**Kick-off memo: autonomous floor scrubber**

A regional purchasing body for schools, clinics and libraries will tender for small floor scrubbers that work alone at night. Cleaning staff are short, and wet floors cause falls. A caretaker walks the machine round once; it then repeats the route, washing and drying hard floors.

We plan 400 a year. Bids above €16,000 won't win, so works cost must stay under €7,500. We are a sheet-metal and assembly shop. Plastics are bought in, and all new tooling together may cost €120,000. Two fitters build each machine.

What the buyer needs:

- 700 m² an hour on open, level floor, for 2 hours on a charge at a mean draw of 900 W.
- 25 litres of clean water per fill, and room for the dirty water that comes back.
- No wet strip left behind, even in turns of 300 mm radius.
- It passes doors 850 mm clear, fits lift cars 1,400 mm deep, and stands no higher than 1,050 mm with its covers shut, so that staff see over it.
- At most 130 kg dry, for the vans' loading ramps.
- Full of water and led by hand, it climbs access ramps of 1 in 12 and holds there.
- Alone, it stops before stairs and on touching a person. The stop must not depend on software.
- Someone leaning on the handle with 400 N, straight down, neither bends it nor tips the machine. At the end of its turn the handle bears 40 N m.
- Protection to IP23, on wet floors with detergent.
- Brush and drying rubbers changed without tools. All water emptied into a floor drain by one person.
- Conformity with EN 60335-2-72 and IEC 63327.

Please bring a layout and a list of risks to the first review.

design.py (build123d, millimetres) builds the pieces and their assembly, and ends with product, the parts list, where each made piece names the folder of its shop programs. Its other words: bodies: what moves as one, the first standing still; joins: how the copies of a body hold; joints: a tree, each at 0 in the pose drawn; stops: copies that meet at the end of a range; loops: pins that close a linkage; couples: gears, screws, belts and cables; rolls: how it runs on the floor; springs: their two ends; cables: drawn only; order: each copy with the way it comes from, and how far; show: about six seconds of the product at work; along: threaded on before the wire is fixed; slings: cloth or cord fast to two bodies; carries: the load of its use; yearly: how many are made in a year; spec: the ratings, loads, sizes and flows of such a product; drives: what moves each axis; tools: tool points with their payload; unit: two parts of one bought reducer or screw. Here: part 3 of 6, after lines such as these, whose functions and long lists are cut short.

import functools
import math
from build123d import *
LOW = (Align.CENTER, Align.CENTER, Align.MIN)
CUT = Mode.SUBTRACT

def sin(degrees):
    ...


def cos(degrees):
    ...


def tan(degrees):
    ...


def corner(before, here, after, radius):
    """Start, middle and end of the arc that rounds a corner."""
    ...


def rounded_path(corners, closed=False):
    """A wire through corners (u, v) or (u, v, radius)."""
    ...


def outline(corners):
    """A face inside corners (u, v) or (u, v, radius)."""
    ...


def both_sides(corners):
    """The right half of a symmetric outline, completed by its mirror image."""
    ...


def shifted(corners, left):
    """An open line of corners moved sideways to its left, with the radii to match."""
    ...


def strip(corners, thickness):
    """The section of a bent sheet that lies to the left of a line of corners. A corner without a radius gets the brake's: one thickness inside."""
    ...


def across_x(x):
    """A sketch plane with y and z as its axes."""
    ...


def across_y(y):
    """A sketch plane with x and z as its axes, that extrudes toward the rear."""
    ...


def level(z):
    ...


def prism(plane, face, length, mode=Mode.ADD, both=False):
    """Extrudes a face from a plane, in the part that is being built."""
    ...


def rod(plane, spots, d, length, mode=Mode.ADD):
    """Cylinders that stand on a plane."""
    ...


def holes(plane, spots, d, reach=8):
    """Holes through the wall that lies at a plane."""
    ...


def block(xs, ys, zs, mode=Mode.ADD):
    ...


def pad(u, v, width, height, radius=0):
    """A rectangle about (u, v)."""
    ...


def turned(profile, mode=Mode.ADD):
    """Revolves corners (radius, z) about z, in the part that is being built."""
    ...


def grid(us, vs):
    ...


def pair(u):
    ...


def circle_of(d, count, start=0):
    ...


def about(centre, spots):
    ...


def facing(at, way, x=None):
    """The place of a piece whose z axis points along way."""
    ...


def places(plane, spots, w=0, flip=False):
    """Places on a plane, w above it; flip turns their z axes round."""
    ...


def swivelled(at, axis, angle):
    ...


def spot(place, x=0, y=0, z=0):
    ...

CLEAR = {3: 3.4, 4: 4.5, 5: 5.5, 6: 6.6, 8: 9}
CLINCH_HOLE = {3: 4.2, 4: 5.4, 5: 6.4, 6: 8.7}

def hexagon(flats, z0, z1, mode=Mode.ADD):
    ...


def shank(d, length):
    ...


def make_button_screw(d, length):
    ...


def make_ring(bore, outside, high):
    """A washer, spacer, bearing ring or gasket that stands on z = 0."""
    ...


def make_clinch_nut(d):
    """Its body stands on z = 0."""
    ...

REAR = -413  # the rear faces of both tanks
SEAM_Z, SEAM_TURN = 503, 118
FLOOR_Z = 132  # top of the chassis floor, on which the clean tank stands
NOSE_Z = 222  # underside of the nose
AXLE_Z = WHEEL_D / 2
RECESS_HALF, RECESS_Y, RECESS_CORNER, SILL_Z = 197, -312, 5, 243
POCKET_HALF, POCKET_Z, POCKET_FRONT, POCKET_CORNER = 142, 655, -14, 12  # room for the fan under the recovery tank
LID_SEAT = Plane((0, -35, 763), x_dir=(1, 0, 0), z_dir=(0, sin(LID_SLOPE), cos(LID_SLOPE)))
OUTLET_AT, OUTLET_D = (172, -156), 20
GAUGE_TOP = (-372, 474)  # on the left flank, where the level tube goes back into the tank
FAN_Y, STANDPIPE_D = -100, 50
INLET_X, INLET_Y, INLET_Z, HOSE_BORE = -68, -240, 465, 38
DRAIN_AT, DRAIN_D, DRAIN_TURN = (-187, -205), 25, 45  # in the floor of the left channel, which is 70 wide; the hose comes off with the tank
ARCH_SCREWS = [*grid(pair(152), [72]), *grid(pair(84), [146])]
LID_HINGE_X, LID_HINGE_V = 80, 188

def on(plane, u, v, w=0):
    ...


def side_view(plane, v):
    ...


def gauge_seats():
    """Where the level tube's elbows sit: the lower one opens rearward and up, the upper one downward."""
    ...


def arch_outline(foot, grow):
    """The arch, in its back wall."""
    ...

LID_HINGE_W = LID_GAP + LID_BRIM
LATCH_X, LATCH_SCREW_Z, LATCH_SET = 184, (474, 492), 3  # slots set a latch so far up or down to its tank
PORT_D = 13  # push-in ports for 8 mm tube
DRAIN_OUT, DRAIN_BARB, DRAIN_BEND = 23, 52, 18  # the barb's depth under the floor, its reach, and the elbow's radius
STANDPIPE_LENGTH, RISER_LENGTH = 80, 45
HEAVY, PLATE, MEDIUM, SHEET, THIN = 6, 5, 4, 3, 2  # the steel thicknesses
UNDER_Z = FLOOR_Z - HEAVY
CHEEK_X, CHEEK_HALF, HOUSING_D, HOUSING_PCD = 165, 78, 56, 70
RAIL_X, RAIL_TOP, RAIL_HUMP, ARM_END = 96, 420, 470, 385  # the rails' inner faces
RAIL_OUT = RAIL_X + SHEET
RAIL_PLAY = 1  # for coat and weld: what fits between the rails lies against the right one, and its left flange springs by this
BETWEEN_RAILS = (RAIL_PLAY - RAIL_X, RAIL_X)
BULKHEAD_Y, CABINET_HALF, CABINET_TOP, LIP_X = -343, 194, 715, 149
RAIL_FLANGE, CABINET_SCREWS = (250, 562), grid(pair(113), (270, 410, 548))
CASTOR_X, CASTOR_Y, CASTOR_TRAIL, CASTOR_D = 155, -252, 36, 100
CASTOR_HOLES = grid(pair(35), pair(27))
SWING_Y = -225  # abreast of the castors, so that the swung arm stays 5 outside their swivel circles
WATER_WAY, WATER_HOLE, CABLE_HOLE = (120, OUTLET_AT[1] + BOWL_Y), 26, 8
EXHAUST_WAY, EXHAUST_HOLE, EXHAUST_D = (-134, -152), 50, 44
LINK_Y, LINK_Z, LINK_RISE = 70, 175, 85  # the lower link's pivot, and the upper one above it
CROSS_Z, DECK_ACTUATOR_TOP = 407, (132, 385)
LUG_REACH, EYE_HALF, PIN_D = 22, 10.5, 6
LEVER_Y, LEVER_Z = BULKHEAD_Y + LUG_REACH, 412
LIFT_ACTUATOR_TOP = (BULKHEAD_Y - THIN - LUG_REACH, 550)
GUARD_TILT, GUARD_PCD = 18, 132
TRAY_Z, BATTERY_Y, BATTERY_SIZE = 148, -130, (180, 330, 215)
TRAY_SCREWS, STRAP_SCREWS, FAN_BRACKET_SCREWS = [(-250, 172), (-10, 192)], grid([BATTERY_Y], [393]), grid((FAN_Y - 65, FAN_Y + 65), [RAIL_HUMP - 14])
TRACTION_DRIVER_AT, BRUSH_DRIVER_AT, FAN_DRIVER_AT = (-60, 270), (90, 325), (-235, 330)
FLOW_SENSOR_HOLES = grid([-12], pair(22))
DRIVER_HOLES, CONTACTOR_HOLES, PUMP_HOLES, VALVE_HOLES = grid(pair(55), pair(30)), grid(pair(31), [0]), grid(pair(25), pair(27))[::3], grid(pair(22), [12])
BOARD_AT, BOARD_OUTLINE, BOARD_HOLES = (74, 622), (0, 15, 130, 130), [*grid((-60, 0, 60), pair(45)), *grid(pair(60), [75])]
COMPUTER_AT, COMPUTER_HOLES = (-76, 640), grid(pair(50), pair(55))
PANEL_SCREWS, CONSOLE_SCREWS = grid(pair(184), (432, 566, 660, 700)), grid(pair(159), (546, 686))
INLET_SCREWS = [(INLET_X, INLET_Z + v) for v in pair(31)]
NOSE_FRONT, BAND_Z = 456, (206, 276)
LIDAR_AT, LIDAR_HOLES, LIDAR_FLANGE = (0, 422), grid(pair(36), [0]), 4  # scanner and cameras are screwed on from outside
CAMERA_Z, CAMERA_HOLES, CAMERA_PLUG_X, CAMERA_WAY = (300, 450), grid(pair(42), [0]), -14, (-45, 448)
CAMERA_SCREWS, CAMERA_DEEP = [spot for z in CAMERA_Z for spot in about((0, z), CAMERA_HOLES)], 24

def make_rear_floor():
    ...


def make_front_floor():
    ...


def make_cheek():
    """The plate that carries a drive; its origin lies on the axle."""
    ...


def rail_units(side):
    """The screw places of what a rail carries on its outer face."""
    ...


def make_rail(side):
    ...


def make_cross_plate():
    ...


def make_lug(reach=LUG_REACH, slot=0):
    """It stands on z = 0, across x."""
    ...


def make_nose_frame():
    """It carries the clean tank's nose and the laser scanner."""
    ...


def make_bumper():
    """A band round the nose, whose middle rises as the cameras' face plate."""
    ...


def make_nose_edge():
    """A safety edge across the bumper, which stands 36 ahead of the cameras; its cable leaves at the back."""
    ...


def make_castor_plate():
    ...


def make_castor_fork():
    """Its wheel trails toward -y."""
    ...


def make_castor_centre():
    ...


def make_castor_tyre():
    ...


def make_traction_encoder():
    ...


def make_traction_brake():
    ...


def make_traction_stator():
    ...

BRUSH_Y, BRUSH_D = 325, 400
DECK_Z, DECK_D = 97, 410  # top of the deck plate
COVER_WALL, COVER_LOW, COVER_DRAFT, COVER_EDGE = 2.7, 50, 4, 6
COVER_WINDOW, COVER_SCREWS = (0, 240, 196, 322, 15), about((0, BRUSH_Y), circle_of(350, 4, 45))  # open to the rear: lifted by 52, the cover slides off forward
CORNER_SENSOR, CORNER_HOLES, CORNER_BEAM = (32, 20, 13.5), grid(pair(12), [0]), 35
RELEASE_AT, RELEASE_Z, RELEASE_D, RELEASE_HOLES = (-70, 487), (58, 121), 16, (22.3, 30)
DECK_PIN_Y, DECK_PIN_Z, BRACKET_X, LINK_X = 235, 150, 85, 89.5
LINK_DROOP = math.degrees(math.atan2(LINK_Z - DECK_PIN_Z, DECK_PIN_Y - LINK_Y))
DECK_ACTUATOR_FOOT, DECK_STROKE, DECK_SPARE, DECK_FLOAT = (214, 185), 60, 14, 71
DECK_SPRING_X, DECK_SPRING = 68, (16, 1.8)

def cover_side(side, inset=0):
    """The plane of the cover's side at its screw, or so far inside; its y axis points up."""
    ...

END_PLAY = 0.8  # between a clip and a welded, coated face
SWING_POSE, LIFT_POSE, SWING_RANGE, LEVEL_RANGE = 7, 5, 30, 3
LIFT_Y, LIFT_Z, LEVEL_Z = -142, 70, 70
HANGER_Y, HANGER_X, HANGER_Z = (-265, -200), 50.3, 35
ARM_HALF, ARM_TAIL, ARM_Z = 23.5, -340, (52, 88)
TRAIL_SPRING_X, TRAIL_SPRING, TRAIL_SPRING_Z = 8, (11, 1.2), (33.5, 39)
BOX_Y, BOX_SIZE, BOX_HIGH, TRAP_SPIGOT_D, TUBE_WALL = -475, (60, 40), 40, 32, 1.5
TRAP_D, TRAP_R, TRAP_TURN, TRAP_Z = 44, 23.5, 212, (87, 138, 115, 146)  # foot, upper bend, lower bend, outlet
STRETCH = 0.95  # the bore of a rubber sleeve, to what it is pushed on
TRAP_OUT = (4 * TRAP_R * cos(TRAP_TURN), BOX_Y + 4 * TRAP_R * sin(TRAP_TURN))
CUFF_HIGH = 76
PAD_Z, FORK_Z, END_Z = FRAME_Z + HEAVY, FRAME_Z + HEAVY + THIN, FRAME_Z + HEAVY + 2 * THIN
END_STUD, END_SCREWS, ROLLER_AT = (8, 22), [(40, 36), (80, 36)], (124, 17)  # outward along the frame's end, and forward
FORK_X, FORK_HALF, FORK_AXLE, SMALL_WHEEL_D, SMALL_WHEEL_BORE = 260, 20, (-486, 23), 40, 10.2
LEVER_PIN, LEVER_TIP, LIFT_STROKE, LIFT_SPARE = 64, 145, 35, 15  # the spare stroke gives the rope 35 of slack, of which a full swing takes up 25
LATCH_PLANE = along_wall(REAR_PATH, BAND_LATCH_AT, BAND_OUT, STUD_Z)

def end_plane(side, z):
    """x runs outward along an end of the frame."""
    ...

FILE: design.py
def make_star_knob():
    with BuildPart() as part:
        with BuildSketch(level(10)) as star:
            Circle(16)
            with PolarLocations(18, 7):
                Circle(4.8, mode=CUT)
            fillet(star.vertices(), 1.9)
        extrude(amount=11)
        turned([(0, 18), (7, 18, 2), (8.5, 21), (0, 21)], CUT)  # the hollow in its top
        Cylinder(7, 10, align=LOW)
        shank(6, 16)
    return part.part


def make_eye_bolt():
    with BuildPart() as part:
        with Locations(Location((0, 0, 18), (90, 0, 0))):
            Torus(10, 2.5)
        Cylinder(6, 7, align=LOW)
        shank(6, 14)
    return part.part


def make_lift_lever():
    """From its pivot toward the rear."""
    with BuildPart() as part:
        prism(across_x(-PLATE / 2), outline([(10, -10, 9), (10, 10, 9), (-LEVER_PIN, 11), (-LEVER_TIP - 8, 8, 7), (-LEVER_TIP - 8, -8, 7), (-LEVER_PIN, -11)]), PLATE)
        holes(across_x(0), [(0, 0), (-LEVER_PIN, 0), (-LEVER_TIP, 0)], PIN_D + 0.2)
    return part.part


def make_rope_fitting():
    """The red fork that is pinned to the lever's tip, and in which the rope is swaged."""
    with BuildPart() as part:
        prism(across_x(-6), pad(-LEVER_TIP + 2, 0, 28, 23, 4), 12)
        prism(across_x(0), outline([(-LEVER_PIN, 11.3), (-LEVER_TIP - 8.3, 8.3, 7), (-LEVER_TIP - 8.3, -8.3, 7), (-LEVER_PIN, -11.3)]), PLATE / 2 + 0.3, CUT, both=True)
        holes(across_x(0), [(-LEVER_TIP, 0)], PIN_D + 0.05)
        rod(level(-11), [(0, -LEVER_TIP)], 6, -14)
    return part.part


# ---------------------------------------------------------------- rear panel, console and handle
SLOPE, SIDE_LEAN = 13.5, 11
CONSOLE_REAR, TOP_HALF, CONSOLE_LOW, SEAM_LOW = -620, 124, 525, 709
BEVEL = [(CONSOLE_REAR, 593), (CONSOLE_REAR + 34, CONSOLE_LOW)]
TOP = Plane((0, CONSOLE_REAR, 757), x_dir=(1, 0, 0), z_dir=(0, -sin(SLOPE), cos(SLOPE)))  # the hood's upper face
TOP_LENGTH, KNEE_W = 340, -100
CONSOLE_HALF = TOP_HALF + (-THIN - KNEE_W) * tan(SIDE_LEAN)
POST_V, SPEED_KNOB_AT = 89, (-62, 64)
DISPLAY_V, DISPLAY_SIZE, DISPLAY_WINDOW = 252, (246, 174), (206, 146)
SIDE = Plane(on(TOP, TOP_HALF, 0, -THIN), x_dir=TOP.y_dir, z_dir=TOP.x_dir * cos(SIDE_LEAN) + TOP.z_dir * sin(SIDE_LEAN))  # the leaning part of the right side
SWITCH_PLATE, SWITCH_PLATE_SCREWS = (85, -47, 138, 88, 4), grid((24, 146), (-11, -83))
KEY_AT_PLATE, BRAKE_BUTTON_AT, RESET_AT, STATUS_LAMPS = (112, -31), (54, -32), (57, -67), [(100, -64), (128, -64)]
SIDE_SCREWS = [(218, -37), (260, -29)]  # beside the display
TOGGLE_PLATE, TOGGLES = (-463, 608, 50, 136, 3), [(-462, 654), (-462, 608)]
STOP_AT = (-540, 584)
LAMP_AT = side_view(TOP.offset(-121), 39)
LAMP_SCREWS = [(LAMP_AT[0] + u * cos(SLOPE), LAMP_AT[1] + u * sin(SLOPE)) for u in pair(50)]
SONAR_Z, SONAR_X, SONAR_D, SONAR_SCREW_X = 670, 24, 30, 52
BEVEL_FACE = Plane((0, (BEVEL[0][0] + BEVEL[1][0]) / 2, (BEVEL[0][1] + BEVEL[1][1]) / 2), x_dir=(1, 0, 0), z_dir=(0, BEVEL[1][1] - BEVEL[0][1], BEVEL[0][0] - BEVEL[1][0]))
SPEAKER_SCREWS = grid(pair(65), [0])
DRAIN_CLIP_AT, PARK_CLIP_AT = (-458, 674), (87, 268)
CONDUIT_TOP, CONDUIT_FOOT, CONDUIT_D, CONDUIT_HOLE = (110, -470), (95, 380), 22, 28
CONDUIT_BEND, HARNESS_PITCH = 45, 6.3  # three cables lie side by side in it
PANEL_STEP = (35, 3)  # at both lower corners
PANEL_WINDOW = (0, 633, 280, 146, 6)  # board and computer come out through it, once the console is off
CHARGE_AT = (-520, 556)  # on the left side
LOCK_X, LOCK_PIVOT, LOCK_SCREWS, LOCK_RANGE = 160, (-392, 737), grid([180], (-398, -362)), 10
DRIP_LIP = (-329, 722)  # the panel's top laps over the bulkhead and turns up, so that water runs off it to the rear
TERMINALS_AT = (0, -470)
REAR_SENSORS = [Plane((s * 100, -535, CONSOLE_LOW), x_dir=(s * sin(28), -cos(28), 0)) for s in (1, -1)]  # they look past the squeegee


def make_rear_panel():
    with BuildPart() as part:
        half = RECESS_HALF - 2
        prism(across_x(-half), strip([DRIP_LIP, (DRIP_LIP[0], CABINET_TOP), (REAR, CABINET_TOP), (REAR, SILL_Z + 2)], THIN), 2 * half)
        face = across_y(REAR)
        prism(face, pad(*PANEL_WINDOW), -THIN, CUT)
        for x in pair(half):
            prism(face, pad(x, SILL_Z + 2, 2 * PANEL_STEP[0], 2 * PANEL_STEP[1], 2), -THIN, CUT)
        prism(face, pad(0, LEVER_Z - 14, 9, 90, 4), -THIN, CUT)
        holes(face, PANEL_SCREWS + CONSOLE_SCREWS, CLEAR[5], 4)
        holes(face, grid(pair(LATCH_X), LATCH_SCREW_Z), CLEAR[4])
        holes(face, [(INLET_X, INLET_Z)], HOSE_BORE + 2)
        holes(face, [CONDUIT_FOOT], CONDUIT_HOLE)
        holes(face, [PARK_CLIP_AT], CLINCH_HOLE[4])
        holes(level(CABINET_TOP), LOCK_SCREWS, CLINCH_HOLE[5])
    return part.part


LOCK_SLOT = (LOCK_X + SHEET / 2, 12.75, 8, 35.5, 2)  # open below, so that the panel slides off the lever with its tank


def make_arch_panel():
    """In the axes of the arch's back wall."""
    with BuildPart() as part:
        prism(level(0), arch_outline(-RECESS_CORNER, -RECESS_CORNER), THIN)
        prism(level(0), pad(*LOCK_SLOT), THIN, CUT)
        holes(level(0), ARCH_SCREWS, CLEAR[5])
    return part.part


def make_lock_bracket():
    with BuildPart() as part:
        x = LOCK_X + SHEET + 0.5
        prism(across_y(-352), strip([(x, LOCK_PIVOT[1] + 12), (x, CABINET_TOP), (188, CABINET_TOP)], THIN), 56)
        holes(level(CABINET_TOP), LOCK_SCREWS, CLEAR[5], 4)
        holes(across_x(x), [LOCK_PIVOT], 6.2)
    return part.part


def lock_plane():
    """x runs from the lever's pivot to its grip."""
    return Plane((LOCK_X + SHEET, *LOCK_PIVOT), x_dir=(0, -cos(31), sin(31)), z_dir=(-1, 0, 0))


def make_lock_lever():
    """A gravity latch: its nose hooks behind the arch panel, and keeps the tank from tipping forward. Drawn along x."""
    with BuildPart() as part:
        prism(level(0), outline([(160, -4, 4), (160, 8), (20, 8), (20, 12), (-2, 12, 8), (-38, 37), (-49, 38.5), (-48, 46, 1.5), (-54, 48, 2), (-61, 31, 4), (-41, 26), (-8, -12, 8), (50, -14, 20)]), SHEET)
        prism(across_x(24), strip([(8, 0), (16, 0), (16, 18)], SHEET), 136)
        holes(level(0), [(0, 0)], 8.2)
    return part.part


def make_console_side(side):
    across = Plane(on(TOP, 0, 360), x_dir=(1, 0, 0), z_dir=-TOP.y_dir)
    top_front = side_view(TOP.offset(-THIN), TOP_LENGTH)
    flange = (536, 696)
    with BuildPart() as part:
        prism(across, strip([(CONSOLE_HALF, -330), (CONSOLE_HALF, KNEE_W), (TOP_HALF, -THIN)], THIN), 450)
        prism(across_x(100), outline([(CONSOLE_REAR, 757.2 - THIN / cos(SLOPE), 3), (*BEVEL[0], 4), (*BEVEL[1], 4), (REAR - 0.5, CONSOLE_LOW), (REAR - 0.5, flange[0] - 4), (REAR - 9, flange[0] - 4), (REAR - 9, flange[1] + 4),
                                      (REAR - 0.5, flange[1] + 4), (REAR - 0.5, CABINET_TOP - 1), (-385, CABINET_TOP - 1), (-350, 724), (top_front[0], top_front[1] + 0.2)]), 60, Mode.INTERSECT)
        prism(SIDE, outline([(191.3, -87.6), (218.5, -94.3), (262, -94.3), (262, -99), (190, -99)]), 4, CUT, both=True)  # clear of the cabinet's top
        prism(level(flange[0]), strip([(CONSOLE_HALF - THIN, REAR - 9), (CONSOLE_HALF - THIN, REAR), (170, REAR)][::-1], THIN), flange[1] - flange[0])
        wall = across_x(CONSOLE_HALF)
        holes(across_y(REAR), CONSOLE_SCREWS, CLEAR[5])
        holes(wall, LAMP_SCREWS, CLINCH_HOLE[3])
        holes(wall, [LAMP_AT], 12)
        holes(SIDE, SIDE_SCREWS, CLINCH_HOLE[3])
        if side > 0:
            holes(wall, [STOP_AT], 22.3)
            holes(wall, TOGGLES, 12.3)
            holes(SIDE, [KEY_AT_PLATE, BRAKE_BUTTON_AT, RESET_AT], 16.3)
            holes(SIDE, STATUS_LAMPS, 8.3)
            holes(SIDE, SWITCH_PLATE_SCREWS, CLINCH_HOLE[4])
        else:
            holes(wall, [DRAIN_CLIP_AT], CLINCH_HOLE[4])
            holes(wall, [CHARGE_AT], 22.3)
            mirror(about=Plane.YZ, mode=Mode.REPLACE)
    return part.part


def make_console_back():
    half = CONSOLE_HALF - THIN - 0.1
    top = SEAM_LOW + 6
    with BuildPart() as part:
        prism(across_x(-half), strip([(CONSOLE_REAR, top), *BEVEL, (REAR - 1, CONSOLE_LOW)], THIN), 2 * half)
        prism(across_y(REAR), outline(both_sides([(half, 500), (half, 652), (half - (top - 652) * tan(SIDE_LEAN), top)])), 300, Mode.INTERSECT)
        face = across_y(CONSOLE_REAR)
        holes(face, grid(pair(SONAR_X), [SONAR_Z]), SONAR_D + 0.5)
        holes(face, grid(pair(SONAR_SCREW_X), [SONAR_Z]), CLEAR[4])
        holes(BEVEL_FACE, SPEAKER_SCREWS, CLEAR[4])
        for v in range(-18, 19, 9):
            prism(BEVEL_FACE, pad(0, v, 84 - abs(v), 4, 2), -THIN, CUT)
        holes(level(CONSOLE_LOW), [CONDUIT_TOP], CONDUIT_HOLE)
        for plane in REAR_SENSORS:
            holes(plane, CORNER_HOLES, CLINCH_HOLE[3], 4)
            holes(plane, [(0, 0)], CABLE_HOLE, 4)
        holes(level(CONSOLE_LOW), about(TERMINALS_AT, grid(pair(64), [0])), CLEAR[4])
    return part.part


BUSH_D, BUSH_FLANGE, BUSH_BOSS, BUSH_PCD = 36, (70, 5), (36, 8), 54
BUSH_SCREWS, STOP_SCREWS = circle_of(BUSH_PCD, 3, 90), circle_of(BUSH_PCD, 3, 30)
BEARING_SCREWS, STEERING_STOPS = about((0, POST_V), BUSH_SCREWS), about((0, POST_V), STOP_SCREWS)


def make_console_hood():
    rear = CONSOLE_REAR - THIN
    with BuildPart() as part:
        prism(across_x(-140), strip([side_view(TOP, TOP_LENGTH), (rear, 757 - THIN * tan(SLOPE)), (rear, SEAM_LOW)], THIN), 280)
        prism(across_y(-200), outline(both_sides([(TOP_HALF + 9, SEAM_LOW), (TOP_HALF, 749), (TOP_HALF, 900)])), 500, Mode.INTERSECT)
        prism(TOP, pad(0, DISPLAY_V, *DISPLAY_WINDOW, 5), -THIN, CUT)
        holes(TOP, [(0, POST_V)], BUSH_D + 0.5)
        holes(TOP, BEARING_SCREWS, CLEAR[4])
        holes(TOP, STEERING_STOPS, 8)  # tapped together with the post plate
        holes(TOP, [SPEED_KNOB_AT], 22.3)
    return part.part


def make_post_plate():
    """Welded under the hood, it carries a person who leans on the handle"""
    with BuildPart() as part:
        top = level(0)
        prism(top, pad(0, POST_V - 2, 220, 86, 8), -HEAVY)
        holes(top, [(0, POST_V)], BUSH_D + 0.5)
        holes(top, BEARING_SCREWS, 4)
        holes(top, STEERING_STOPS, 8)
        holes(top, [SPEED_KNOB_AT], 22.3)
    return part.part


LEGEND_T = 1


def make_switch_plate():
    with BuildPart() as part:
        prism(level(0), pad(*SWITCH_PLATE), LEGEND_T)
        holes(level(0), [KEY_AT_PLATE, BRAKE_BUTTON_AT, RESET_AT], 16.3)
        holes(level(0), STATUS_LAMPS, 8.3)
        holes(level(0), SWITCH_PLATE_SCREWS, CLEAR[4])
    return part.part


def make_toggle_plate():
    with BuildPart() as part:
        prism(level(0), pad(*TOGGLE_PLATE), LEGEND_T)
        holes(level(0), TOGGLES, 12.3)
    return part.part


def barrel(d, deep):
    """The threaded neck and the contact block of a panel device, behind its panel."""
    turned([(0, 0), (0, -deep), (d / 2 - 1, -deep), (d / 2 - 1, -12), (d / 2, -12), (d / 2, 0)])


@functools.cache
def make_bezel(d, across, square=False):
    with BuildPart() as part:
        barrel(d, 30)
        prism(level(0), pad(0, 0, across, across, 1.5), 5) if square else turned([(0, 0), (across / 2, 0), (across / 2, 0.28 * across, 1), (0, 0.28 * across)])
    return part.part


@functools.cache
def make_button_cap(across, foot, square=False):
    with BuildPart() as part:
        prism(level(foot), pad(0, 0, across, across, 1), 4) if square else turned([(0, foot), (across / 2, foot), (across / 2, foot + 0.3 * across, 0.15 * across), (0, foot + 0.3 * across)])
    return part.part


def make_switch_key():
    with BuildPart() as part:
        turned([(0, 5.6), (6.5, 5.6), (6.5, 10), (0, 10)])
        prism(across_x(-1), outline([(-4, 10), (4, 10), (4, 14), (10, 18, 3), (10, 32, 6), (-10, 32, 6), (-10, 18, 3), (-4, 14)]), 2)
        holes(across_x(0), [(0, 27)], 4)
    return part.part


def make_toggle():
    with BuildPart() as part:
        barrel(12, 30)
        hexagon(16, 0, 3)
        turned([(0, 3), (6, 3), (6, 8), (2.5, 9), (3.5, 23, 3), (0, 23)])
    return part.part


def make_stop_body():
    with BuildPart() as part:
        barrel(22, 48)
        turned([(0, 0), (15, 0), (15, 12), (0, 12)])
    return part.part


def make_stop_head():
    with BuildPart() as part:
        turned([(0, 12), (16, 12), (16, 30, 8), (29, 38), (29, 46, 4), (14, 51, 40), (0, 51)])
    return part.part


def make_speed_knob():
    with BuildPart() as part:
        barrel(22, 34)
        turned([(0, 0), (17, 0), (16, 24, 2), (0, 24)])
        rod(level(4), circle_of(35, 12), 4, 21, CUT)
    return part.part


LENS_CATCH = both_sides([(8, 4), (9, 7)])  # the rib that the lens clips over


def make_lamp_base():
    with BuildPart() as part:
        prism(level(0), pad(0, 0, 124, 27, 6), 4)
        prism(Plane.YZ, outline(LENS_CATCH), 40, both=True)
        rod(level(0), [(0, 0)], 10, -10)
        holes(level(0), grid(pair(50), [0]), CLEAR[3])
    return part.part


def make_lamp_lens():
    with BuildPart() as part:
        extrude(level(4) * pad(0, 0, 122, 25, 6), 15, taper=10)
        fillet(part.faces().sort_by(Axis.Z)[-1].edges(), 2)
        rod(level(4), grid(pair(50), [0]), 7, 16, CUT)
        for v in (-5, 0, 5):  # grooves that spread the light
            prism(across_x(0), outline([(v, 18), (v + 2, 20), (v - 2, 20)]), 43, CUT, both=True)
        prism(Plane.YZ, outline(LENS_CATCH), 40, CUT, both=True)
    return part.part


def make_sonar():
    """It lies behind z = 0; its two transducers stand out through the panel."""
    with BuildPart() as part:
        prism(level(0), pad(0, 0, 120, 40, 4), -20)
        rod(level(0), grid(pair(SONAR_X), [0]), SONAR_D, 4.5)
        rod(level(2), grid(pair(SONAR_X), [0]), SONAR_D - 10, 3, CUT)
        rod(level(0), grid(pair(SONAR_SCREW_X), [0]), 4, -9, CUT)
    return part.part


def make_speaker():
    with BuildPart() as part:
        prism(level(0), pad(0, 0, 144, 50, 12), -7)
        prism(level(0), pad(0, 0, 92, 42, 20), -3, CUT)
        rod(level(-7), [(0, 0)], 40, -16)
        holes(level(0), SPEAKER_SCREWS, 4)
    return part.part


def make_terminals():
    """The console's distribution block"""
    with BuildPart() as part:
        prism(level(0), pad(0, 0, 140, 30, 3), 8)
        block(pair(56), pair(12), (8, 24))
        holes(level(0), grid(pair(64), [0]), 4)
    return part.part


def make_display_frame():
    with BuildPart() as part:
        prism(level(0), pad(0, 0, *DISPLAY_SIZE, 4), 4)
        prism(level(0), pad(0, 0, DISPLAY_WINDOW[0] - 1, DISPLAY_WINDOW[1] - 1, 5), -22)
        prism(level(3), pad(0, 0, 216, 138), 1, CUT)
    return part.part


def make_display_glass():
    with BuildPart() as part:
        prism(level(3), pad(0, 0, 216, 138), 1)
    return part.part


# The handle: z runs up its post from the hood, y forward.
STEER_RANGE, THROTTLE_RANGE = 20, 15
POST_D, JOURNAL_D, POST_TOP, BEARING_LOW, POST_FOOT = 34, 20, 48, -36, -58
POST_SHOULDER, POST_BORES, POST_STEP = BUSH_BOSS[1] + 0.2, (6, 8), -12
SOCKET_Z, SOCKET_BORE, POST_SCREW_Z = 14, 24, 32  # the handle's socket comes off the post, and leaves the stop screws open from above
POST_SCREWS = [Plane((u, v, POST_SCREW_Z), z_dir=(u, v, 0)) for u, v in circle_of(POST_D, 4, 45)[:2]]
STOP_DISC_D, STOP_SHOULDER, STOP_SLOT, ROTOR_SCREW_Z = 74, (10, 12), 10.4, -18  # each stop screw can bear the whole 40 N m

LOOP_D, LOOP_Z, LOOP_R = 22, 89, 40
LOOP = [(95, 97), (165, 58, LOOP_R), (138, -74, LOOP_R)]
HOUSING_HALF, HOUSING_WALL, HOUSING_EDGE, HOUSING_DRAFT, HOUSING_FOOT = 60, 2.5, 4, 2, POST_TOP + PLATE
HOUSING_SIDE = [(-53, HOUSING_FOOT), (-51, 113, 6), (-30, 115, 10), (30, 101, 10), (37, 86, 8), (38, HOUSING_FOOT)]
HOUSING_SCREWS, THROTTLE_SCREWS = grid(pair(45), (-36, 23)), grid(pair(20), [-34])
THROTTLE_Y, THROTTLE_Z, SPINDLE, SPINDLE_HOLE = -14, 90, 8, 13
SPINDLE_SOCKET = SPINDLE + 0.15  # the throttle's square takes stock bar as it comes
PADDLE_SCREWS = (72, 88)
SENSOR_SCREWS = circle_of(29, 2)


def make_post_bearing():
    bore, r, rim, top, (boss, high) = JOURNAL_D / 2 + 0.05, BUSH_D / 2, BUSH_FLANGE[0] / 2, BUSH_FLANGE[1], BUSH_BOSS
    with BuildPart() as part:
        turned([(bore, BEARING_LOW), (r - 0.5, BEARING_LOW), (r, BEARING_LOW + 0.5), (r, 0), (rim, 0), (rim, top - 1), (rim - 1, top), (boss / 2, top), (boss / 2, high), (bore + 0.5, high), (bore, high - 0.5)])
        rod(level(0), BUSH_SCREWS, CLEAR[4], top, CUT)
        rod(level(0), STOP_SCREWS, STOP_SHOULDER[0] + 0.2, top, CUT)
        rod(level(BEARING_LOW), SENSOR_SCREWS, 3, 9, CUT)
        rod(level(BEARING_LOW), SENSOR_SCREWS, 2.5, 12, CUT)
    return part.part


def make_post():
    r, spigot, (narrow, wide) = JOURNAL_D / 2, SOCKET_BORE / 2 - 0.02, (d / 2 for d in POST_BORES)
    with BuildPart() as part:
        turned([(narrow, POST_FOOT), (4.5, POST_FOOT), (5, POST_FOOT + 0.5), (5, BEARING_LOW), (r - 0.8, BEARING_LOW), (r, BEARING_LOW + 0.8), (r, POST_SHOULDER), (POST_D / 2, POST_SHOULDER),
                (POST_D / 2, SOCKET_Z), (spigot, SOCKET_Z), (spigot, POST_TOP - 2), (spigot - 1, POST_TOP - 1), (wide, POST_TOP - 1), (wide, POST_STEP), (narrow, POST_STEP - 0.6)])
        for plane in POST_SCREWS:
            rod(plane, [(0, 0)], 6, 2 - POST_D / 2, CUT)
    return part.part


def make_post_socket():
    bore, r = SOCKET_BORE / 2, POST_D / 2
    with BuildPart() as part:
        turned([(bore + 1, SOCKET_Z), (r, SOCKET_Z), (r, POST_TOP), (bore, POST_TOP), (bore, SOCKET_Z + 1)])
        for plane in POST_SCREWS:
            holes(plane, [(0, 0)], 6.2)
    return part.part


def make_stop_disc():
    """Three shoulder screws in its slots end the handle's turn, and hold it down"""
    swing = STEER_RANGE - math.degrees((STOP_SLOT - STOP_SHOULDER[0]) / BUSH_PCD)
    with BuildPart() as part:
        with BuildSketch():
            Circle(STOP_DISC_D / 2)
            Circle(POST_D / 2 + 0.1, mode=CUT)
            for middle in (30, 150, 270):
                SlotArc(Edge.make_circle(BUSH_PCD / 2, start_angle=middle - swing, end_angle=middle + swing), STOP_SLOT, mode=CUT)
        extrude(amount=SHEET)
    return part.part


def make_steering_sensor():
    with BuildPart() as part:
        turned([(8.05, 0), (8.05, -2), (10, -2), (10, -12), (8.05, -12), (8.05, -14), (18, -14), (18, 0)])
        holes(level(-7), SENSOR_SCREWS, CLEAR[3])
    return part.part


def make_steering_rotor():
    with BuildPart() as part:
        turned([(5.02, -1), (5.02, -22), (8, -22), (8, -11), (9.9, -11), (9.9, -3), (8, -3), (8, -1)])
        rod(across_y(9), [(0, ROTOR_SCREW_Z)], 3, 6, CUT)
    return part.part


def make_handle_plate():
    rear = LOOP[2][1] + LOOP_D / 2
    with BuildPart() as part:
        prism(across_x(-HOUSING_HALF), strip([(rear, LOOP_Z + 8), (rear, POST_TOP), (HOUSING_SIDE[-1][0], POST_TOP)], PLATE), 2 * HOUSING_HALF)
        holes(level(POST_TOP), [(0, 0)], CABLE_HOLE)
        holes(level(POST_TOP), HOUSING_SCREWS, CLEAR[5])
        holes(level(POST_TOP), THROTTLE_SCREWS, CLEAR[4])
    return part.part


def loop_path():
    return level(LOOP_Z) * rounded_path(both_sides(LOOP))


def make_handle_loop():
    path = loop_path()
    with BuildPart() as part:
        with BuildSketch(Plane(path @ 0, z_dir=path % 0)):
            Circle(LOOP_D / 2)
            Circle(LOOP_D / 2 - TUBE_WALL, mode=CUT)
        sweep(path=path)
    return part.part


def make_tube_plug():
    """Its springy ribs are drawn as a plain shank"""
    with BuildPart() as part:
        turned([(0, -12), (LOOP_D / 2 - TUBE_WALL + 0.04, -12), (LOOP_D / 2 - TUBE_WALL + 0.04, 0), (LOOP_D / 2 + 0.5, 0), (LOOP_D / 2 + 0.5, 5, 2), (0, 5)])
    return part.part


def housing_form(inset):
    """The handle's housing as a solid, or what lies so far inside it."""
    side, half = shifted(HOUSING_SIDE, -inset), HOUSING_HALF - inset
    with BuildPart() as part:
        prism(across_x(0), outline([(side[0][0], HOUSING_FOOT), *side[1:-1], (side[-1][0], HOUSING_FOOT)]), HOUSING_HALF + 5, both=True)
        prism(across_y(60), outline(both_sides([(half, HOUSING_FOOT), (half - 80 * tan(HOUSING_DRAFT), HOUSING_FOOT + 80)])), 130, Mode.INTERSECT)
        fillet([e for e in part.edges() if abs(e.center().X) > 1 and e.center().Z > HOUSING_FOOT + 1], HOUSING_EDGE - inset)
    return part.part


def housing_room():
    """The hollow round four cored bosses, which take M5 inserts."""
    with BuildPart() as part:
        add(housing_form(HOUSING_WALL))
        for x, y in HOUSING_SCREWS:
            with Locations((x, y, HOUSING_FOOT)):
                Cone(4.9, 5.55, 70, align=LOW, mode=CUT)
                Cylinder(3, 8, align=LOW)
                Cone(2.98, 2.45, 59 if y < 0 else 47, align=LOW)
    return part.part


def make_handle_housing():
    with BuildPart() as part:
        add(housing_form(0))
        add(housing_room(), mode=CUT)
        holes(across_x(0), [(THROTTLE_Y, THROTTLE_Z)], SPINDLE_HOLE, 70)
    return part.part


def make_throttle_case():
    """A spring-centred throttle unit with its own bearing and stops; z = 0 is its spindle's height."""
    foot = HOUSING_FOOT - THROTTLE_Z
    with BuildPart() as part:
        prism(across_x(-26), outline([(-26, foot), (4, foot), (14, -14), (14, 14, 6), (-16, 14, 6), (-16, foot + 12), (-26, foot + 12)]), 52)
        rod(across_x(-26), [(0, 0)], 16.1, 52, CUT)
        prism(across_x(-6.1), outline([(0, 0), *((22 * sin(a), -22 * cos(a)) for a in (-10 - THROTTLE_RANGE, 0, 10 + THROTTLE_RANGE))]), 12.2, CUT)
        rod(level(foot), [(x, y - THROTTLE_Y) for x, y in THROTTLE_SCREWS], 4, 9, CUT)
    return part.part


def make_throttle_rotor():
    with BuildPart() as part:
        rod(across_x(-26), [(0, 0)], 16, 52)
        prism(across_x(-6), outline([(0, 0), *((19 * sin(a), -19 * cos(a)) for a in pair(10))]), 12)
        block(pair(26), pair(SPINDLE_SOCKET / 2), pair(SPINDLE_SOCKET / 2), CUT)
    return part.part


def make_spindle():
    with BuildPart() as part:
        block(pair(PADDLE_SCREWS[1] + 8), pair(SPINDLE / 2), pair(SPINDLE / 2))
        holes(level(0), grid([s * x for x in PADDLE_SCREWS for s in (1, -1)], [0]), 4)
    return part.part


def make_paddle():
    with BuildPart() as part:
        prism(level(-PLATE / 2), outline([(HOUSING_HALF + 1, -9, 3), (116, -9, 14), (132, 68, 6), (108, 72, 6), (97, 14, 10), (HOUSING_HALF + 1, 14, 3)]), PLATE)
        holes(level(0), grid(PADDLE_SCREWS, [0]), CLEAR[4])
    return part.part


# ---------------------------------------------------------------- battery, fan and electrics
FAN_HIGH, FAN_PCD = 56, 120
# Both air ports seal by bellows that are 50 long when free. The 14 of squeeze take up the tanks' tolerance, 4, and the lift of the pocket's roof, 5.
BELLOWS_HIGH, BELLOWS_D, BELLOWS_LIP = 36, (48, 76), 0.5
GASKET_Z = POCKET_Z - BELLOWS_HIGH
HORN_X, HORN_Z = -120, (32, -28)  # the fan's outlet, which turns down beside the left rail
FAN_SEAT_Z = GASKET_Z - FAN_HIGH
TERMINALS, TERMINAL_HIGH, ENABLE_AT = grid([-15], (-130, -85)), 10, (30, -55)
FUSE_XS = (37, 63, 89)  # main, charging and logic, from the plus terminal
BATTERY_TOP, PAD_T = TRAY_Z + THIN + BATTERY_SIZE[2], 6
STRAP_LOW = BATTERY_TOP + PAD_T - 2
STRAP_PAD, TRAY_PAD, TRAY_PAD_Z, TRAY_PAD_T = (0, 0, 170, 28, 3), (0, 0, 210, 28, 3), 170, 5
INLET_END, INLET_R = REAR - 36, 76


def channel(web, ends):
    """The outside of a channel between the rails, from left to right."""
    left, right = BETWEEN_RAILS
    return [(left, ends), (left, web), (right, web), (right, ends)]


def make_battery_tray():
    ends = (BATTERY_Y - BATTERY_SIZE[1] / 2 - THIN - 2, BATTERY_Y + BATTERY_SIZE[1] / 2 + THIN + 2)
    with BuildPart() as part:
        prism(across_y(ends[1] - 8), strip(channel(TRAY_Z, 204), THIN), ends[1] - ends[0] - 16)
        prism(across_x(-60), strip([(ends[0], 168), (ends[0], TRAY_Z), (ends[1], TRAY_Z), (ends[1], 168)], THIN), 120)
        prism(level(TRAY_Z), pad(0, BATTERY_Y, 120, 240, 20), THIN, CUT)
        holes(across_x(0), TRAY_SCREWS, CLINCH_HOLE[5], 100)
    return part.part


def make_battery():
    width, length, high = BATTERY_SIZE
    with BuildPart() as part:
        prism(level(0), pad(0, 0, width, length, 8), high)
        rod(level(high), TERMINALS, 18, TERMINAL_HIGH)
        rod(level(high + TERMINAL_HIGH), TERMINALS, 8, -16, CUT)
        rod(level(high), [ENABLE_AT], 12, 6)  # socket for the key switch's pair
    return part.part


def make_fuse():
    """A bar of three capped fuses on the plus terminal, where a hand reaches them once the recovery tank is off."""
    with BuildPart() as part:
        prism(level(0), pad(FUSE_XS[-1] / 2, 0, FUSE_XS[-1] + 22, 22, 4), 3)
        for x in FUSE_XS:
            prism(level(3), pad(x, 0, 22, 22, 3), 22)
        holes(level(0), [(0, 0)], 8.4)
    return part.part


def make_terminal_lug():
    with BuildPart() as part:
        add(make_ring(8.4, 18, 3))
        block((-14, -6), pair(4), (0, 3))
        rod(across_x(-12), [(0, 4.5)], 9, -16)
    return part.part


def make_battery_strap():
    with BuildPart() as part:
        prism(across_y(BATTERY_Y + 15), strip(channel(STRAP_LOW, STRAP_LOW + 36), THIN), 30)
        holes(across_x(0), STRAP_SCREWS, CLINCH_HOLE[5], 100)
    return part.part


def make_tray_pad():
    """A pair of them centres the battery between the tray's sides."""
    with BuildPart() as part:
        prism(level(0), pad(*TRAY_PAD), TRAY_PAD_T)
    return part.part


def make_strap_pad():
    with BuildPart() as part:
        prism(level(0), pad(*STRAP_PAD), PAD_T)
    return part.part


def make_fan_bracket():
    with BuildPart() as part:
        prism(across_y(FAN_Y + 80), strip(channel(FAN_SEAT_Z, RAIL_HUMP - 26)[::-1], THIN), 160)
        prism(Plane.YZ, outline([(FAN_Y - 50, 380), (FAN_Y + 50, 380), (FAN_Y + 50, FAN_SEAT_Z - 40, 25), (FAN_Y - 50, FAN_SEAT_Z - 40, 25)]), 100, CUT, both=True)
        holes(level(FAN_SEAT_Z), [(0, FAN_Y)], 96)
        holes(level(FAN_SEAT_Z), about((0, FAN_Y), circle_of(FAN_PCD, 3, 90)), CLEAR[5])
        holes(across_x(0), FAN_BRACKET_SCREWS, CLINCH_HOLE[5], 100)
    return part.part


def horn(d):
    """The fan's outlet as a solid, or its passage."""
    path = Plane.XZ * rounded_path([(-60, HORN_Z[0]), (HORN_X, HORN_Z[0], 24), (HORN_X, HORN_Z[1])])
    with BuildPart() as part:
        with BuildSketch(Plane(path @ 0, z_dir=path % 0)):
            Circle(d / 2)
        sweep(path=path)
    return part.part


def make_fan_case():
    """A two-stage bypass fan, inlet up, whose working air leaves by its horn alone; z = 0 stands on its bracket."""
    with BuildPart() as part:
        turned([(0, -110), (38, -110, 8), (45, -80), (45, 0), (72, 0), (72, FAN_HIGH, 8), (22, FAN_HIGH), (22, 12), (5.03, 12), (5.03, -20), (20, -20), (20, -80), (5.03, -80), (5.03, -100), (0, -100)])
        add(horn(HOSE_BORE))
        rod(level(12), [(0, 0)], 136, 40, CUT)
        add(horn(HOSE_BORE - 3), mode=CUT)
        rod(level(0), circle_of(FAN_PCD, 3, 90), 5, 10, CUT)
    return part.part


def make_fan_rotor():
    with BuildPart() as part:
        turned([(0, -99.9), (5, -99.9), (5, -79.9), (19.5, -79.9), (19.5, -20.1), (5, -20.1), (5, 28), (62, 28), (62, 30), (8, 30), (8, 48), (0, 48)])
        for a in range(0, 360, 45):
            prism(Plane((0, 0, 30), x_dir=(cos(a), sin(a), 0)), outline([(20, 0), (58, 16), (58, 18), (20, 2)]), 18)
    return part.part


def make_fan_gasket():
    """A rubber bellows as it is fitted, with its lip pressed into the tank's face."""
    (bore, rim), top = (d / 2 for d in BELLOWS_D), BELLOWS_HIGH + BELLOWS_LIP
    folds = [(bore + 2 + 9 * (k % 2), 3 + 5 * k) for k in range(7)]
    with BuildPart() as part:
        turned([(bore, 0), (rim, 0), (rim, 3), *((r + 3, z) for r, z in folds), (rim, top - 3), (rim, top), (bore + 2, top), *folds[::-1], (bore, 3)])
    return part.part


def inlet_path():
    return across_x(INLET_X) * rounded_path([(INLET_END, INLET_Z), (INLET_Y, INLET_Z, INLET_R), (INLET_Y, GASKET_Z)])


def make_inlet_pipe():
    path = inlet_path()
    with BuildPart() as part:
        with BuildSketch(Plane(path @ 0, z_dir=path % 0)):
            Circle(HOSE_BORE / 2)
            Circle(HOSE_BORE / 2 - TUBE_WALL, mode=CUT)
        sweep(path=path)
    return part.part


def make_inlet_flange():
    with BuildPart() as part:
        prism(level(0), pad(0, 0, 50, 80, 14), SHEET)
        holes(level(0), [(0, 0)], HOSE_BORE + 0.3)
        holes(level(0), [(x - INLET_X, z - INLET_Z) for x, z in INLET_SCREWS], CLEAR[5])
    return part.part


def make_inlet_seat():
    return make_ring(HOSE_BORE + 0.3, BELLOWS_D[1] + 4, SHEET)


def mounted_unit(base, body, spots, foot=6):
    """A bought unit on its base plate, with holes for M4 screws."""
    prism(level(0), pad(0, 0, *base, 3), foot)
    prism(level(foot), pad(0, 0, *body[:2], 3), body[2])
    holes(level(0), spots, CLEAR[4], foot)


@functools.cache
def make_driver():
    with BuildPart() as part:
        mounted_unit((120, 76), (96, 76, 28), DRIVER_HOLES)
        for u in range(-40, 41, 10):  # fins
            block((u - 3, u + 3), pair(38), (26, 34), CUT)
        for v in pair(42):  # supply and bus above, motor below
            block(pair(36), (v - 4, v + 4), (4, 24))
    return part.part


def make_contactor():
    with BuildPart() as part:
        mounted_unit((76, 44), (46, 52, 35), CONTACTOR_HOLES)
    return part.part


def make_chopper():
    """It burns what the motors give back when the battery won't take it."""
    with BuildPart() as part:
        mounted_unit((76, 44), (50, 44, 26), CONTACTOR_HOLES)
        for u in range(-18, 19, 9):  # fins
            block((u - 2.5, u + 2.5), pair(22), (24, 32), CUT)
    return part.part


def make_pump():
    with BuildPart() as part:
        mounted_unit((64, 66), (46, 42, 35), PUMP_HOLES)
        rod(across_x(-23), [(0, 24)], 35, -52)
        rod(across_y(-21), [(-10, 24), (12, 24)], PORT_D, 14)
    return part.part


def make_valve():
    with BuildPart() as part:
        mounted_unit((60, 38), (24, 34, 33), VALVE_HOLES)
        rod(across_x(-24), [(0, 24)], PORT_D, 48)
    return part.part


def make_flow_sensor():
    with BuildPart() as part:
        mounted_unit((38, 60), (34, 24, 30), FLOW_SENSOR_HOLES)
        rod(across_y(24), [(0, 24)], PORT_D, 48)
    return part.part


def make_computer():
    with BuildPart() as part:
        mounted_unit((116, 124), (116, 96, 42), COMPUTER_HOLES, 3)
        for u in range(-48, 49, 12):
            block((u - 3.5, u + 3.5), pair(48), (35, 45), CUT)
    return part.part


def make_control_board():
    with BuildPart() as part:
        prism(level(0), pad(*BOARD_OUTLINE), 1.6)
        holes(level(0), BOARD_HOLES, 3.2)
    return part.part


def make_lidar():
    """It hangs under z = 0."""
    with BuildPart() as part:
        prism(level(0), pad(0, 0, 56, 56, 6), -26)
        turned([(0, -26), (0, -54), (21, -54, 4), (25, -26)])
        prism(level(0), pad(0, 0, 84, 20, 6), -LIDAR_FLANGE)
        holes(level(0), LIDAR_HOLES, CLEAR[4])
    return part.part


def make_camera():
    with BuildPart() as part:
        prism(level(0), pad(0, 0, 104, 28, 13), CAMERA_DEEP)
        rod(level(CAMERA_DEEP), grid((-26, 0, 26), [0]), 12, -1.5, CUT)
        rod(level(0), CAMERA_HOLES, CLEAR[4], CAMERA_DEEP, CUT)
        rod(level(0), [(CAMERA_PLUG_X, 0)], 9, -10)
    return part.part


# ---------------------------------------------------------------- where the moving groups stand
SIDES = (1, -1)
SWUNG = swivelled((0, SWING_Y, 0), (0, 0, 1), SWING_POSE)
LIFTED = SWUNG * swivelled((0, LIFT_Y, LIFT_Z), (-1, 0, 0), LIFT_POSE)
HANDLE = Location(TOP) * Location((0, POST_V, 0))
THROTTLE = HANDLE * Location((0, THROTTLE_Y, THROTTLE_Z))
DRIVES = [facing((0, 0, AXLE_Z), (s, 0, 0), (0, 0, 1)) for s in SIDES]
GUARDS = [drive * Rotation(0, 0, s * GUARD_TILT) for drive, s in zip(DRIVES, SIDES)]
CASTORS = [Location((s * CASTOR_X, CASTOR_Y, UNDER_Z)) for s in SIDES]
CASTOR_WHEELS = [facing((s * CASTOR_X, CASTOR_Y - CASTOR_TRAIL, CASTOR_D / 2), (1, 0, 0)) for s in SIDES]
SMALL_WHEELS = [LIFTED * facing((s * FORK_X, *FORK_AXLE), (s, 0, 0)) for s in SIDES]
ROLLERS = [LIFTED * Location(end_plane(s, END_Z)) * Location((ROLLER_AT[0], s * ROLLER_AT[1], 0)) for s in SIDES]
BRUSH = Location((0, BRUSH_Y, 0))
LINK_ZS = (LINK_Z, LINK_Z + LINK_RISE)
LINKS = [Location((0, LINK_Y, z), (-LINK_DROOP, 0, 0)) for z in LINK_ZS]
LEVER = Location((0, LEVER_Y, LEVER_Z))
LIFT_ACTUATOR_FOOT = (LEVER_Y - LEVER_PIN, LEVER_Z)
FAN = Location((0, FAN_Y, FAN_SEAT_Z))
FLOAT = Location((0, FAN_Y, POCKET_Z + STANDPIPE_LENGTH), (0, 0, 90))
BAND_LATCH = LIFTED * Location(LATCH_PLANE)
OUTLET, DRAIN = Location((*OUTLET_AT, FLOOR_Z)), Location((*DRAIN_AT, SEAM_Z), (0, 0, DRAIN_TURN))
RISER_TOP = Location((INLET_X, INLET_Y, POCKET_Z + RISER_LENGTH))
RELEASE = Location((*RELEASE_AT, DECK_Z))
LID_HINGES = places(LID_SEAT, grid(pair(LID_HINGE_X), [LID_HINGE_V]), LID_HINGE_W)
RAIL_FACES = {s: Plane((s * RAIL_OUT, 0, 0), x_dir=(0, s, 0), z_dir=(s, 0, 0)) for s in SIDES}
CONSOLE_FACES = {s: Plane((s * CONSOLE_HALF, 0, 0), x_dir=(0, s, 0), z_dir=(s, 0, 0)) for s in SIDES}
LEANING_FACES = {s: Plane((s * SIDE.origin.X, SIDE.origin.Y, SIDE.origin.Z), x_dir=SIDE.x_dir * s, z_dir=(s * SIDE.z_dir.X, SIDE.z_dir.Y, SIDE.z_dir.Z)) for s in SIDES}
LAMPS = [facing((s * CONSOLE_HALF, *LAMP_AT), (s, 0, 0), TOP.y_dir) for s in SIDES]
CABINET_WALL, PANEL = across_y(BULKHEAD_Y - THIN), across_y(REAR)
DRIVERS = [(1, TRACTION_DRIVER_AT), (-1, TRACTION_DRIVER_AT), (-1, BRUSH_DRIVER_AT), (1, FAN_DRIVER_AT)]
DECK_SPRINGS = [(Vector(x, LINK_Y, LINK_Z), Vector(x, DECK_PIN_Y, DECK_PIN_Z + LINK_RISE)) for x in pair(DECK_SPRING_X)]
TRAIL_SPRINGS = [(Vector(x, HANGER_Y[0], TRAIL_SPRING_Z[0]), spot(LIFTED, x, ARM_TAIL, TRAIL_SPRING_Z[1])) for x in pair(TRAIL_SPRING_X)]
TRAIL_SPRING_LENGTH = 80


def on_sides(faces, side, spots, w=0):
    """Places on the right or left one of two faces, by y and z."""
    return places(faces[side], [(side * y, z) for y, z in spots], w)


def behind(place, wall):
    """The same place on the other face of a wall."""
    return place * Location((0, 0, -wall), (180, 0, 0))


def actuator_places(top, foot):
    way = (0, foot[0] - top[0], foot[1] - top[1])
    return [facing((0, *eye), way, (1, 0, 0)) for eye in (top, foot)]


def between(ends, length):
    """The place of a spring of that length, midway between two points."""
    way = (ends[1] - ends[0]).normalized()
    return facing((ends[0] + ends[1] - way * length) / 2, way)


def end_places(spots, z):
    return [LIFTED * place for s in SIDES for place in places(end_plane(s, z), [(u, s * v) for u, v in spots])]


RAIL_CROSSERS = {"Battery tray-1": TRAY_SCREWS, "Battery strap-1": STRAP_SCREWS, "Fan bracket-1": FAN_BRACKET_SCREWS}
RAIL_SCREWS = [p for spots in RAIL_CROSSERS.values() for s in SIDES for p in on_sides(RAIL_FACES, s, spots)]
# Where a screw would meet less sheet than its diameter, a nut is clinched in: holder, thread, and the nuts' places on the sheet's far face.
CLINCHED = [*((f"{hand} rail-1", 4, [behind(p, SHEET) for p in on_sides(RAIL_FACES, s, rail_units(s))]) for hand, s in zip(("Right", "Left"), SIDES)),
            *((holder, 5, [behind(p, SHEET + THIN + RAIL_PLAY * (s < 0)) for s in SIDES for p in on_sides(RAIL_FACES, s, spots)]) for holder, spots in RAIL_CROSSERS.items()),
            *((f"{hand} rail-1", 6, places(across_y(BULKHEAD_Y), [at for at in CABINET_SCREWS if at[0] * s > 0], -SHEET, flip=True)) for hand, s in zip(("Right", "Left"), SIDES)),
            ("Deck plate-1", 5, [*places(level(DECK_Z), COVER_SCREWS, -SHEET, flip=True), *(behind(Location(cover_side(s, COVER_WALL)), SHEET) for s in SIDES)]),
            ("Bulkhead-1", 5, places(PANEL, PANEL_SCREWS + CONSOLE_SCREWS, -2 * THIN, flip=True)),
            ("Bulkhead-1", 4, places(PANEL, grid(pair(LATCH_X), LATCH_SCREW_Z), -2 * THIN, flip=True)),
            ("Bulkhead-1", 4, places(CABINET_WALL, about(COMPUTER_AT, COMPUTER_HOLES), -THIN, flip=True)),
            ("Bulkhead-1", 5, places(CABINET_WALL, INLET_SCREWS)),
            ("Rear panel-1", 5, places(level(CABINET_TOP), LOCK_SCREWS, -THIN, flip=True)),
            ("Rear panel-1", 4, places(PANEL, [PARK_CLIP_AT], -THIN, flip=True)),
            ("Nose frame-1", 4, places(level(NOSE_Z), about(LIDAR_AT, LIDAR_HOLES))),
            ("Bumper-1", 4, places(across_y(NOSE_FRONT), CAMERA_SCREWS)),
            ("Console back-1", 3, [p for plane in REAR_SENSORS for p in places(plane, CORNER_HOLES, THIN)]),
            ("Right console side-1", 4, places(SIDE, SWITCH_PLATE_SCREWS, -THIN, flip=True)),
            ("Left console side-1", 4, [behind(p, THIN) for p in on_sides(CONSOLE_FACES, -1, [DRAIN_CLIP_AT])]),
            *((f"{hand} console side-1", 3, [behind(p, THIN) for p in (*on_sides(CONSOLE_FACES, s, LAMP_SCREWS), *on_sides(LEANING_FACES, s, SIDE_SCREWS))]) for hand, s in zip(("Right", "Left"), SIDES))]
CLINCH_PLACES = {d: [p for _, size, group in CLINCHED if size == d for p in group] for d in CLINCH_HOLE}
BATTERY = Location((RAIL_PLAY / 2, BATTERY_Y, TRAY_Z + THIN))
TERMINAL_PLACES = [BATTERY * p for p in places(level(BATTERY_SIZE[2] + TERMINAL_HIGH), TERMINALS)]
DECK_ACTUATOR, LIFT_ACTUATOR = actuator_places(DECK_ACTUATOR_TOP, DECK_ACTUATOR_FOOT), actuator_places(LIFT_ACTUATOR_TOP, LIFT_ACTUATOR_FOOT)
EYE_GRIP, LEVER_GRIP, FORK_GRIP, ARM_GRIP = (width + END_PLAY for width in (2 * (EYE_HALF + SHEET), 4 * SHEET, 18, 2 * ARM_HALF))
PINS = [(DECK_ACTUATOR_TOP, EYE_GRIP), (DECK_ACTUATOR_FOOT, EYE_GRIP), (LIFT_ACTUATOR_TOP, EYE_GRIP), ((LEVER_Y, LEVER_Z), LEVER_GRIP), (LIFT_ACTUATOR_FOOT, FORK_GRIP),
        ((LEVER_Y - LEVER_TIP, LEVER_Z), LEVER_GRIP)]
PIN_PLACES = [facing(((grip - END_PLAY) / 2, *at), (1, 0, 0), (0, 0, 1)) for at, grip in PINS]
ARM_PIN = SWUNG * facing((ARM_HALF, LIFT_Y, LIFT_Z), (1, 0, 0), (0, 0, 1))
TRAP = LIFTED * Location((0, BOX_Y, TRAP_Z[0]), (0, 0, TRAP_TURN))
CUFF = LIFTED * Location((*TRAP_OUT, TRAP_Z[3]))


# ---------------------------------------------------------------- hoses
DRAIN_X, DRAIN_TOP, HOSE_CUFF = -182, 744, 26  # the drain hose is stowed with its mouth 40 above the full level
CONDUIT_CORNERS = [(*CONDUIT_TOP, CONSOLE_LOW - 8), (*CONDUIT_TOP, 470), (CONDUIT_FOOT[0], CONDUIT_TOP[1], CONDUIT_FOOT[1]), (CONDUIT_FOOT[0], REAR - 8, CONDUIT_FOOT[1])]


def bent_line(corners, radii):
    """A line in space, rounded at its corners."""
    spots = [Vector(c) for c in corners]
    runs = [(spots[0],), *(corner(*spots[k:k + 3], r) for k, r in enumerate(radii)), (spots[-1],)]
    return Wire([Edge.make_line(a[-1], b[0]) for a, b in zip(runs, runs[1:])] + [Edge.make_three_point_arc(*run) for run in runs[1:-1]])


def ribbed_hose(corners, radii, bore, outside, rib, pitch, cuff):
    """A corrugated hose, with a plain cuff beyond each end of its line."""
    path = bent_line(corners, radii)
    count = 2 * round(path.length / pitch)
    frames, side = [], (path % 0).cross(Vector(1, 0.1, 0.1))
    for k in range(count + 1):
        way = path % (k / count)
        side = (side - way * side.dot(way)).normalized()
        frames.append(Plane(path @ (k / count), x_dir=side, z_dir=way))
    ends = frames[0].offset(-cuff), frames[-1].offset(cuff)
    outer = [Wire.make_circle(outside / 2 - rib * (k % 2 == 0 and 0 < k < count + 2), f) for k, f in enumerate([ends[0], *frames, ends[1]])]
    inner = [Wire.make_circle(bore / 2, f) for f in [ends[0], *frames[::2], ends[1]]]
    with BuildPart() as part:
        walls = [face for rings in (outer, inner) for face in Shell.make_loft(rings, ruled=True).faces()]
        add(Solid(Shell([*walls, Face(outer[0], [inner[0]]), Face(outer[-1], [inner[-1]])])).fix())
    return part.part


def make_suction_hose():
    corners = [spot(CUFF, z=CUFF_HIGH - 22 + HOSE_CUFF), spot(CUFF, z=CUFF_HIGH + 36), (-302, -512, 268), (-268, -496, 400), (-170, -488, 460), (INLET_X, -484, INLET_Z), (INLET_X, INLET_END, INLET_Z)]
    return ribbed_hose(corners, (28, 58, 110, 150, 32), STRETCH * HOSE_BORE, 46.4, 2.6, 9, HOSE_CUFF)


def make_drain_hose():
    """It curves round the rear panel's left edge and passes under the lamp; out of its clip, it reaches down to a floor drain."""
    y, top = DRAIN_CLIP_AT[0], DRAIN_TOP - 8 - HOSE_CUFF
    corners = [spot(DRAIN, -DRAIN_BARB, 0, -DRAIN_OUT), spot(DRAIN, -DRAIN_BARB - 34, 0, -DRAIN_OUT), (-245, -365, 520), (-240, -479, 527), (-170, -545, 486), (-172, -602, 540), (DRAIN_X, -590, 612),
               (DRAIN_X, y, 612), (DRAIN_X, y, top)]
    return ribbed_hose(corners, (50, 100, 55, 50, 60, 45, 45), STRETCH * DRAIN_D, 30, 1.5, 7, HOSE_CUFF)


def make_exhaust_hose():
    """It leads the fan's wet air past the electrics, and lets it out under the floor, ahead of the squeegee"""
    horn_end = FAN_SEAT_Z + HORN_Z[1]
    corners = [(HORN_X, FAN_Y, horn_end), (HORN_X, FAN_Y, horn_end - 25), (*EXHAUST_WAY, 440), (*EXHAUST_WAY, FLOOR_Z + 10)]
    return ribbed_hose(corners, (66, 66), STRETCH * HOSE_BORE, EXHAUST_D, 2.2, 12, HOSE_CUFF)


def make_drain_plug():
    with BuildPart() as part:
        turned([(0, -14), (DRAIN_D / 2, -14), (DRAIN_D / 2, 0), (16, 0), (16, 8, 2), (0, 8)])
    return part.part


# The level tube: from the lower elbow, up beside the tank's left rim, and into the upper one
GAUGE_RUN = (-256, -450)
GAUGE_CORNERS = [*(spot(Location(gauge_seats()[0]), -reach, 0, 18) for reach in (22, 40)), (GAUGE_RUN[0], -420, 220),
                 (*GAUGE_RUN, 280), (*GAUGE_RUN, 375), (-240, GAUGE_TOP[0], 410), (-240, GAUGE_TOP[0], GAUGE_TOP[1] - 22)]


def make_conduit():
    return ribbed_hose(CONDUIT_CORNERS, (100, CONDUIT_BEND), 18, CONDUIT_D, 1.4, 6, 14)


if __name__ == "__main__":
    button = make_button_screw
    assembly = Compound(children=[
        # chassis
        Location() * make_rear_floor(),  # Rear floor-1
        Location() * make_front_floor(),  # Front floor-1
        *[Location((x, 0, AXLE_Z)) * make_cheek() for x in (CHEEK_X, -CHEEK_X - PLATE)],  # Cheek
        Location() * make_rail(1),  # Right rail-1
        Location() * make_rail(-1),  # Left rail-1
        Location() * make_cross_plate(),  # Cross plate-1
        *[p * make_lug() for p in places(level(CROSS_Z), grid(pair(EYE_HALF + SHEET / 2), DECK_ACTUATOR_TOP[:1]), flip=True)],  # Lug
        Location() * make_nose_frame(),  # Nose frame-1
        Location() * make_bumper(),  # Bumper-1
        Location() * make_nose_edge(),  # Nose edge-1
        *[p * make_castor_plate() for p in CASTORS],  # Castor plate
        *[p * make_castor_fork() for p in CASTORS],  # Castor fork
        *[p * make_castor_centre() for p in CASTOR_WHEELS],  # Castor centre
        *[p * make_castor_tyre() for p in CASTOR_WHEELS],  # Castor tyre
        *[c * p * button(6, 10) for c in CASTORS for p in places(level(-3), CASTOR_HOLES, flip=True)],  # Castor screw
        *[p * make_clinch_nut(3) for p in CLINCH_PLACES[3]],  # Clinch nut M3
        *[p * make_clinch_nut(4) for p in CLINCH_PLACES[4]],  # Clinch nut M4
        *[p * make_clinch_nut(5) for p in CLINCH_PLACES[5]],  # Clinch nut M5
        *[p * make_clinch_nut(6) for p in CLINCH_PLACES[6]],  # Clinch nut M6
        # traction
        *[p * make_traction_encoder() for p in DRIVES],  # Traction encoder

        *[p * make_traction_brake() for p in DRIVES],  # Traction brake
        *[p * make_traction_stator() for p in DRIVES],  # Traction stator
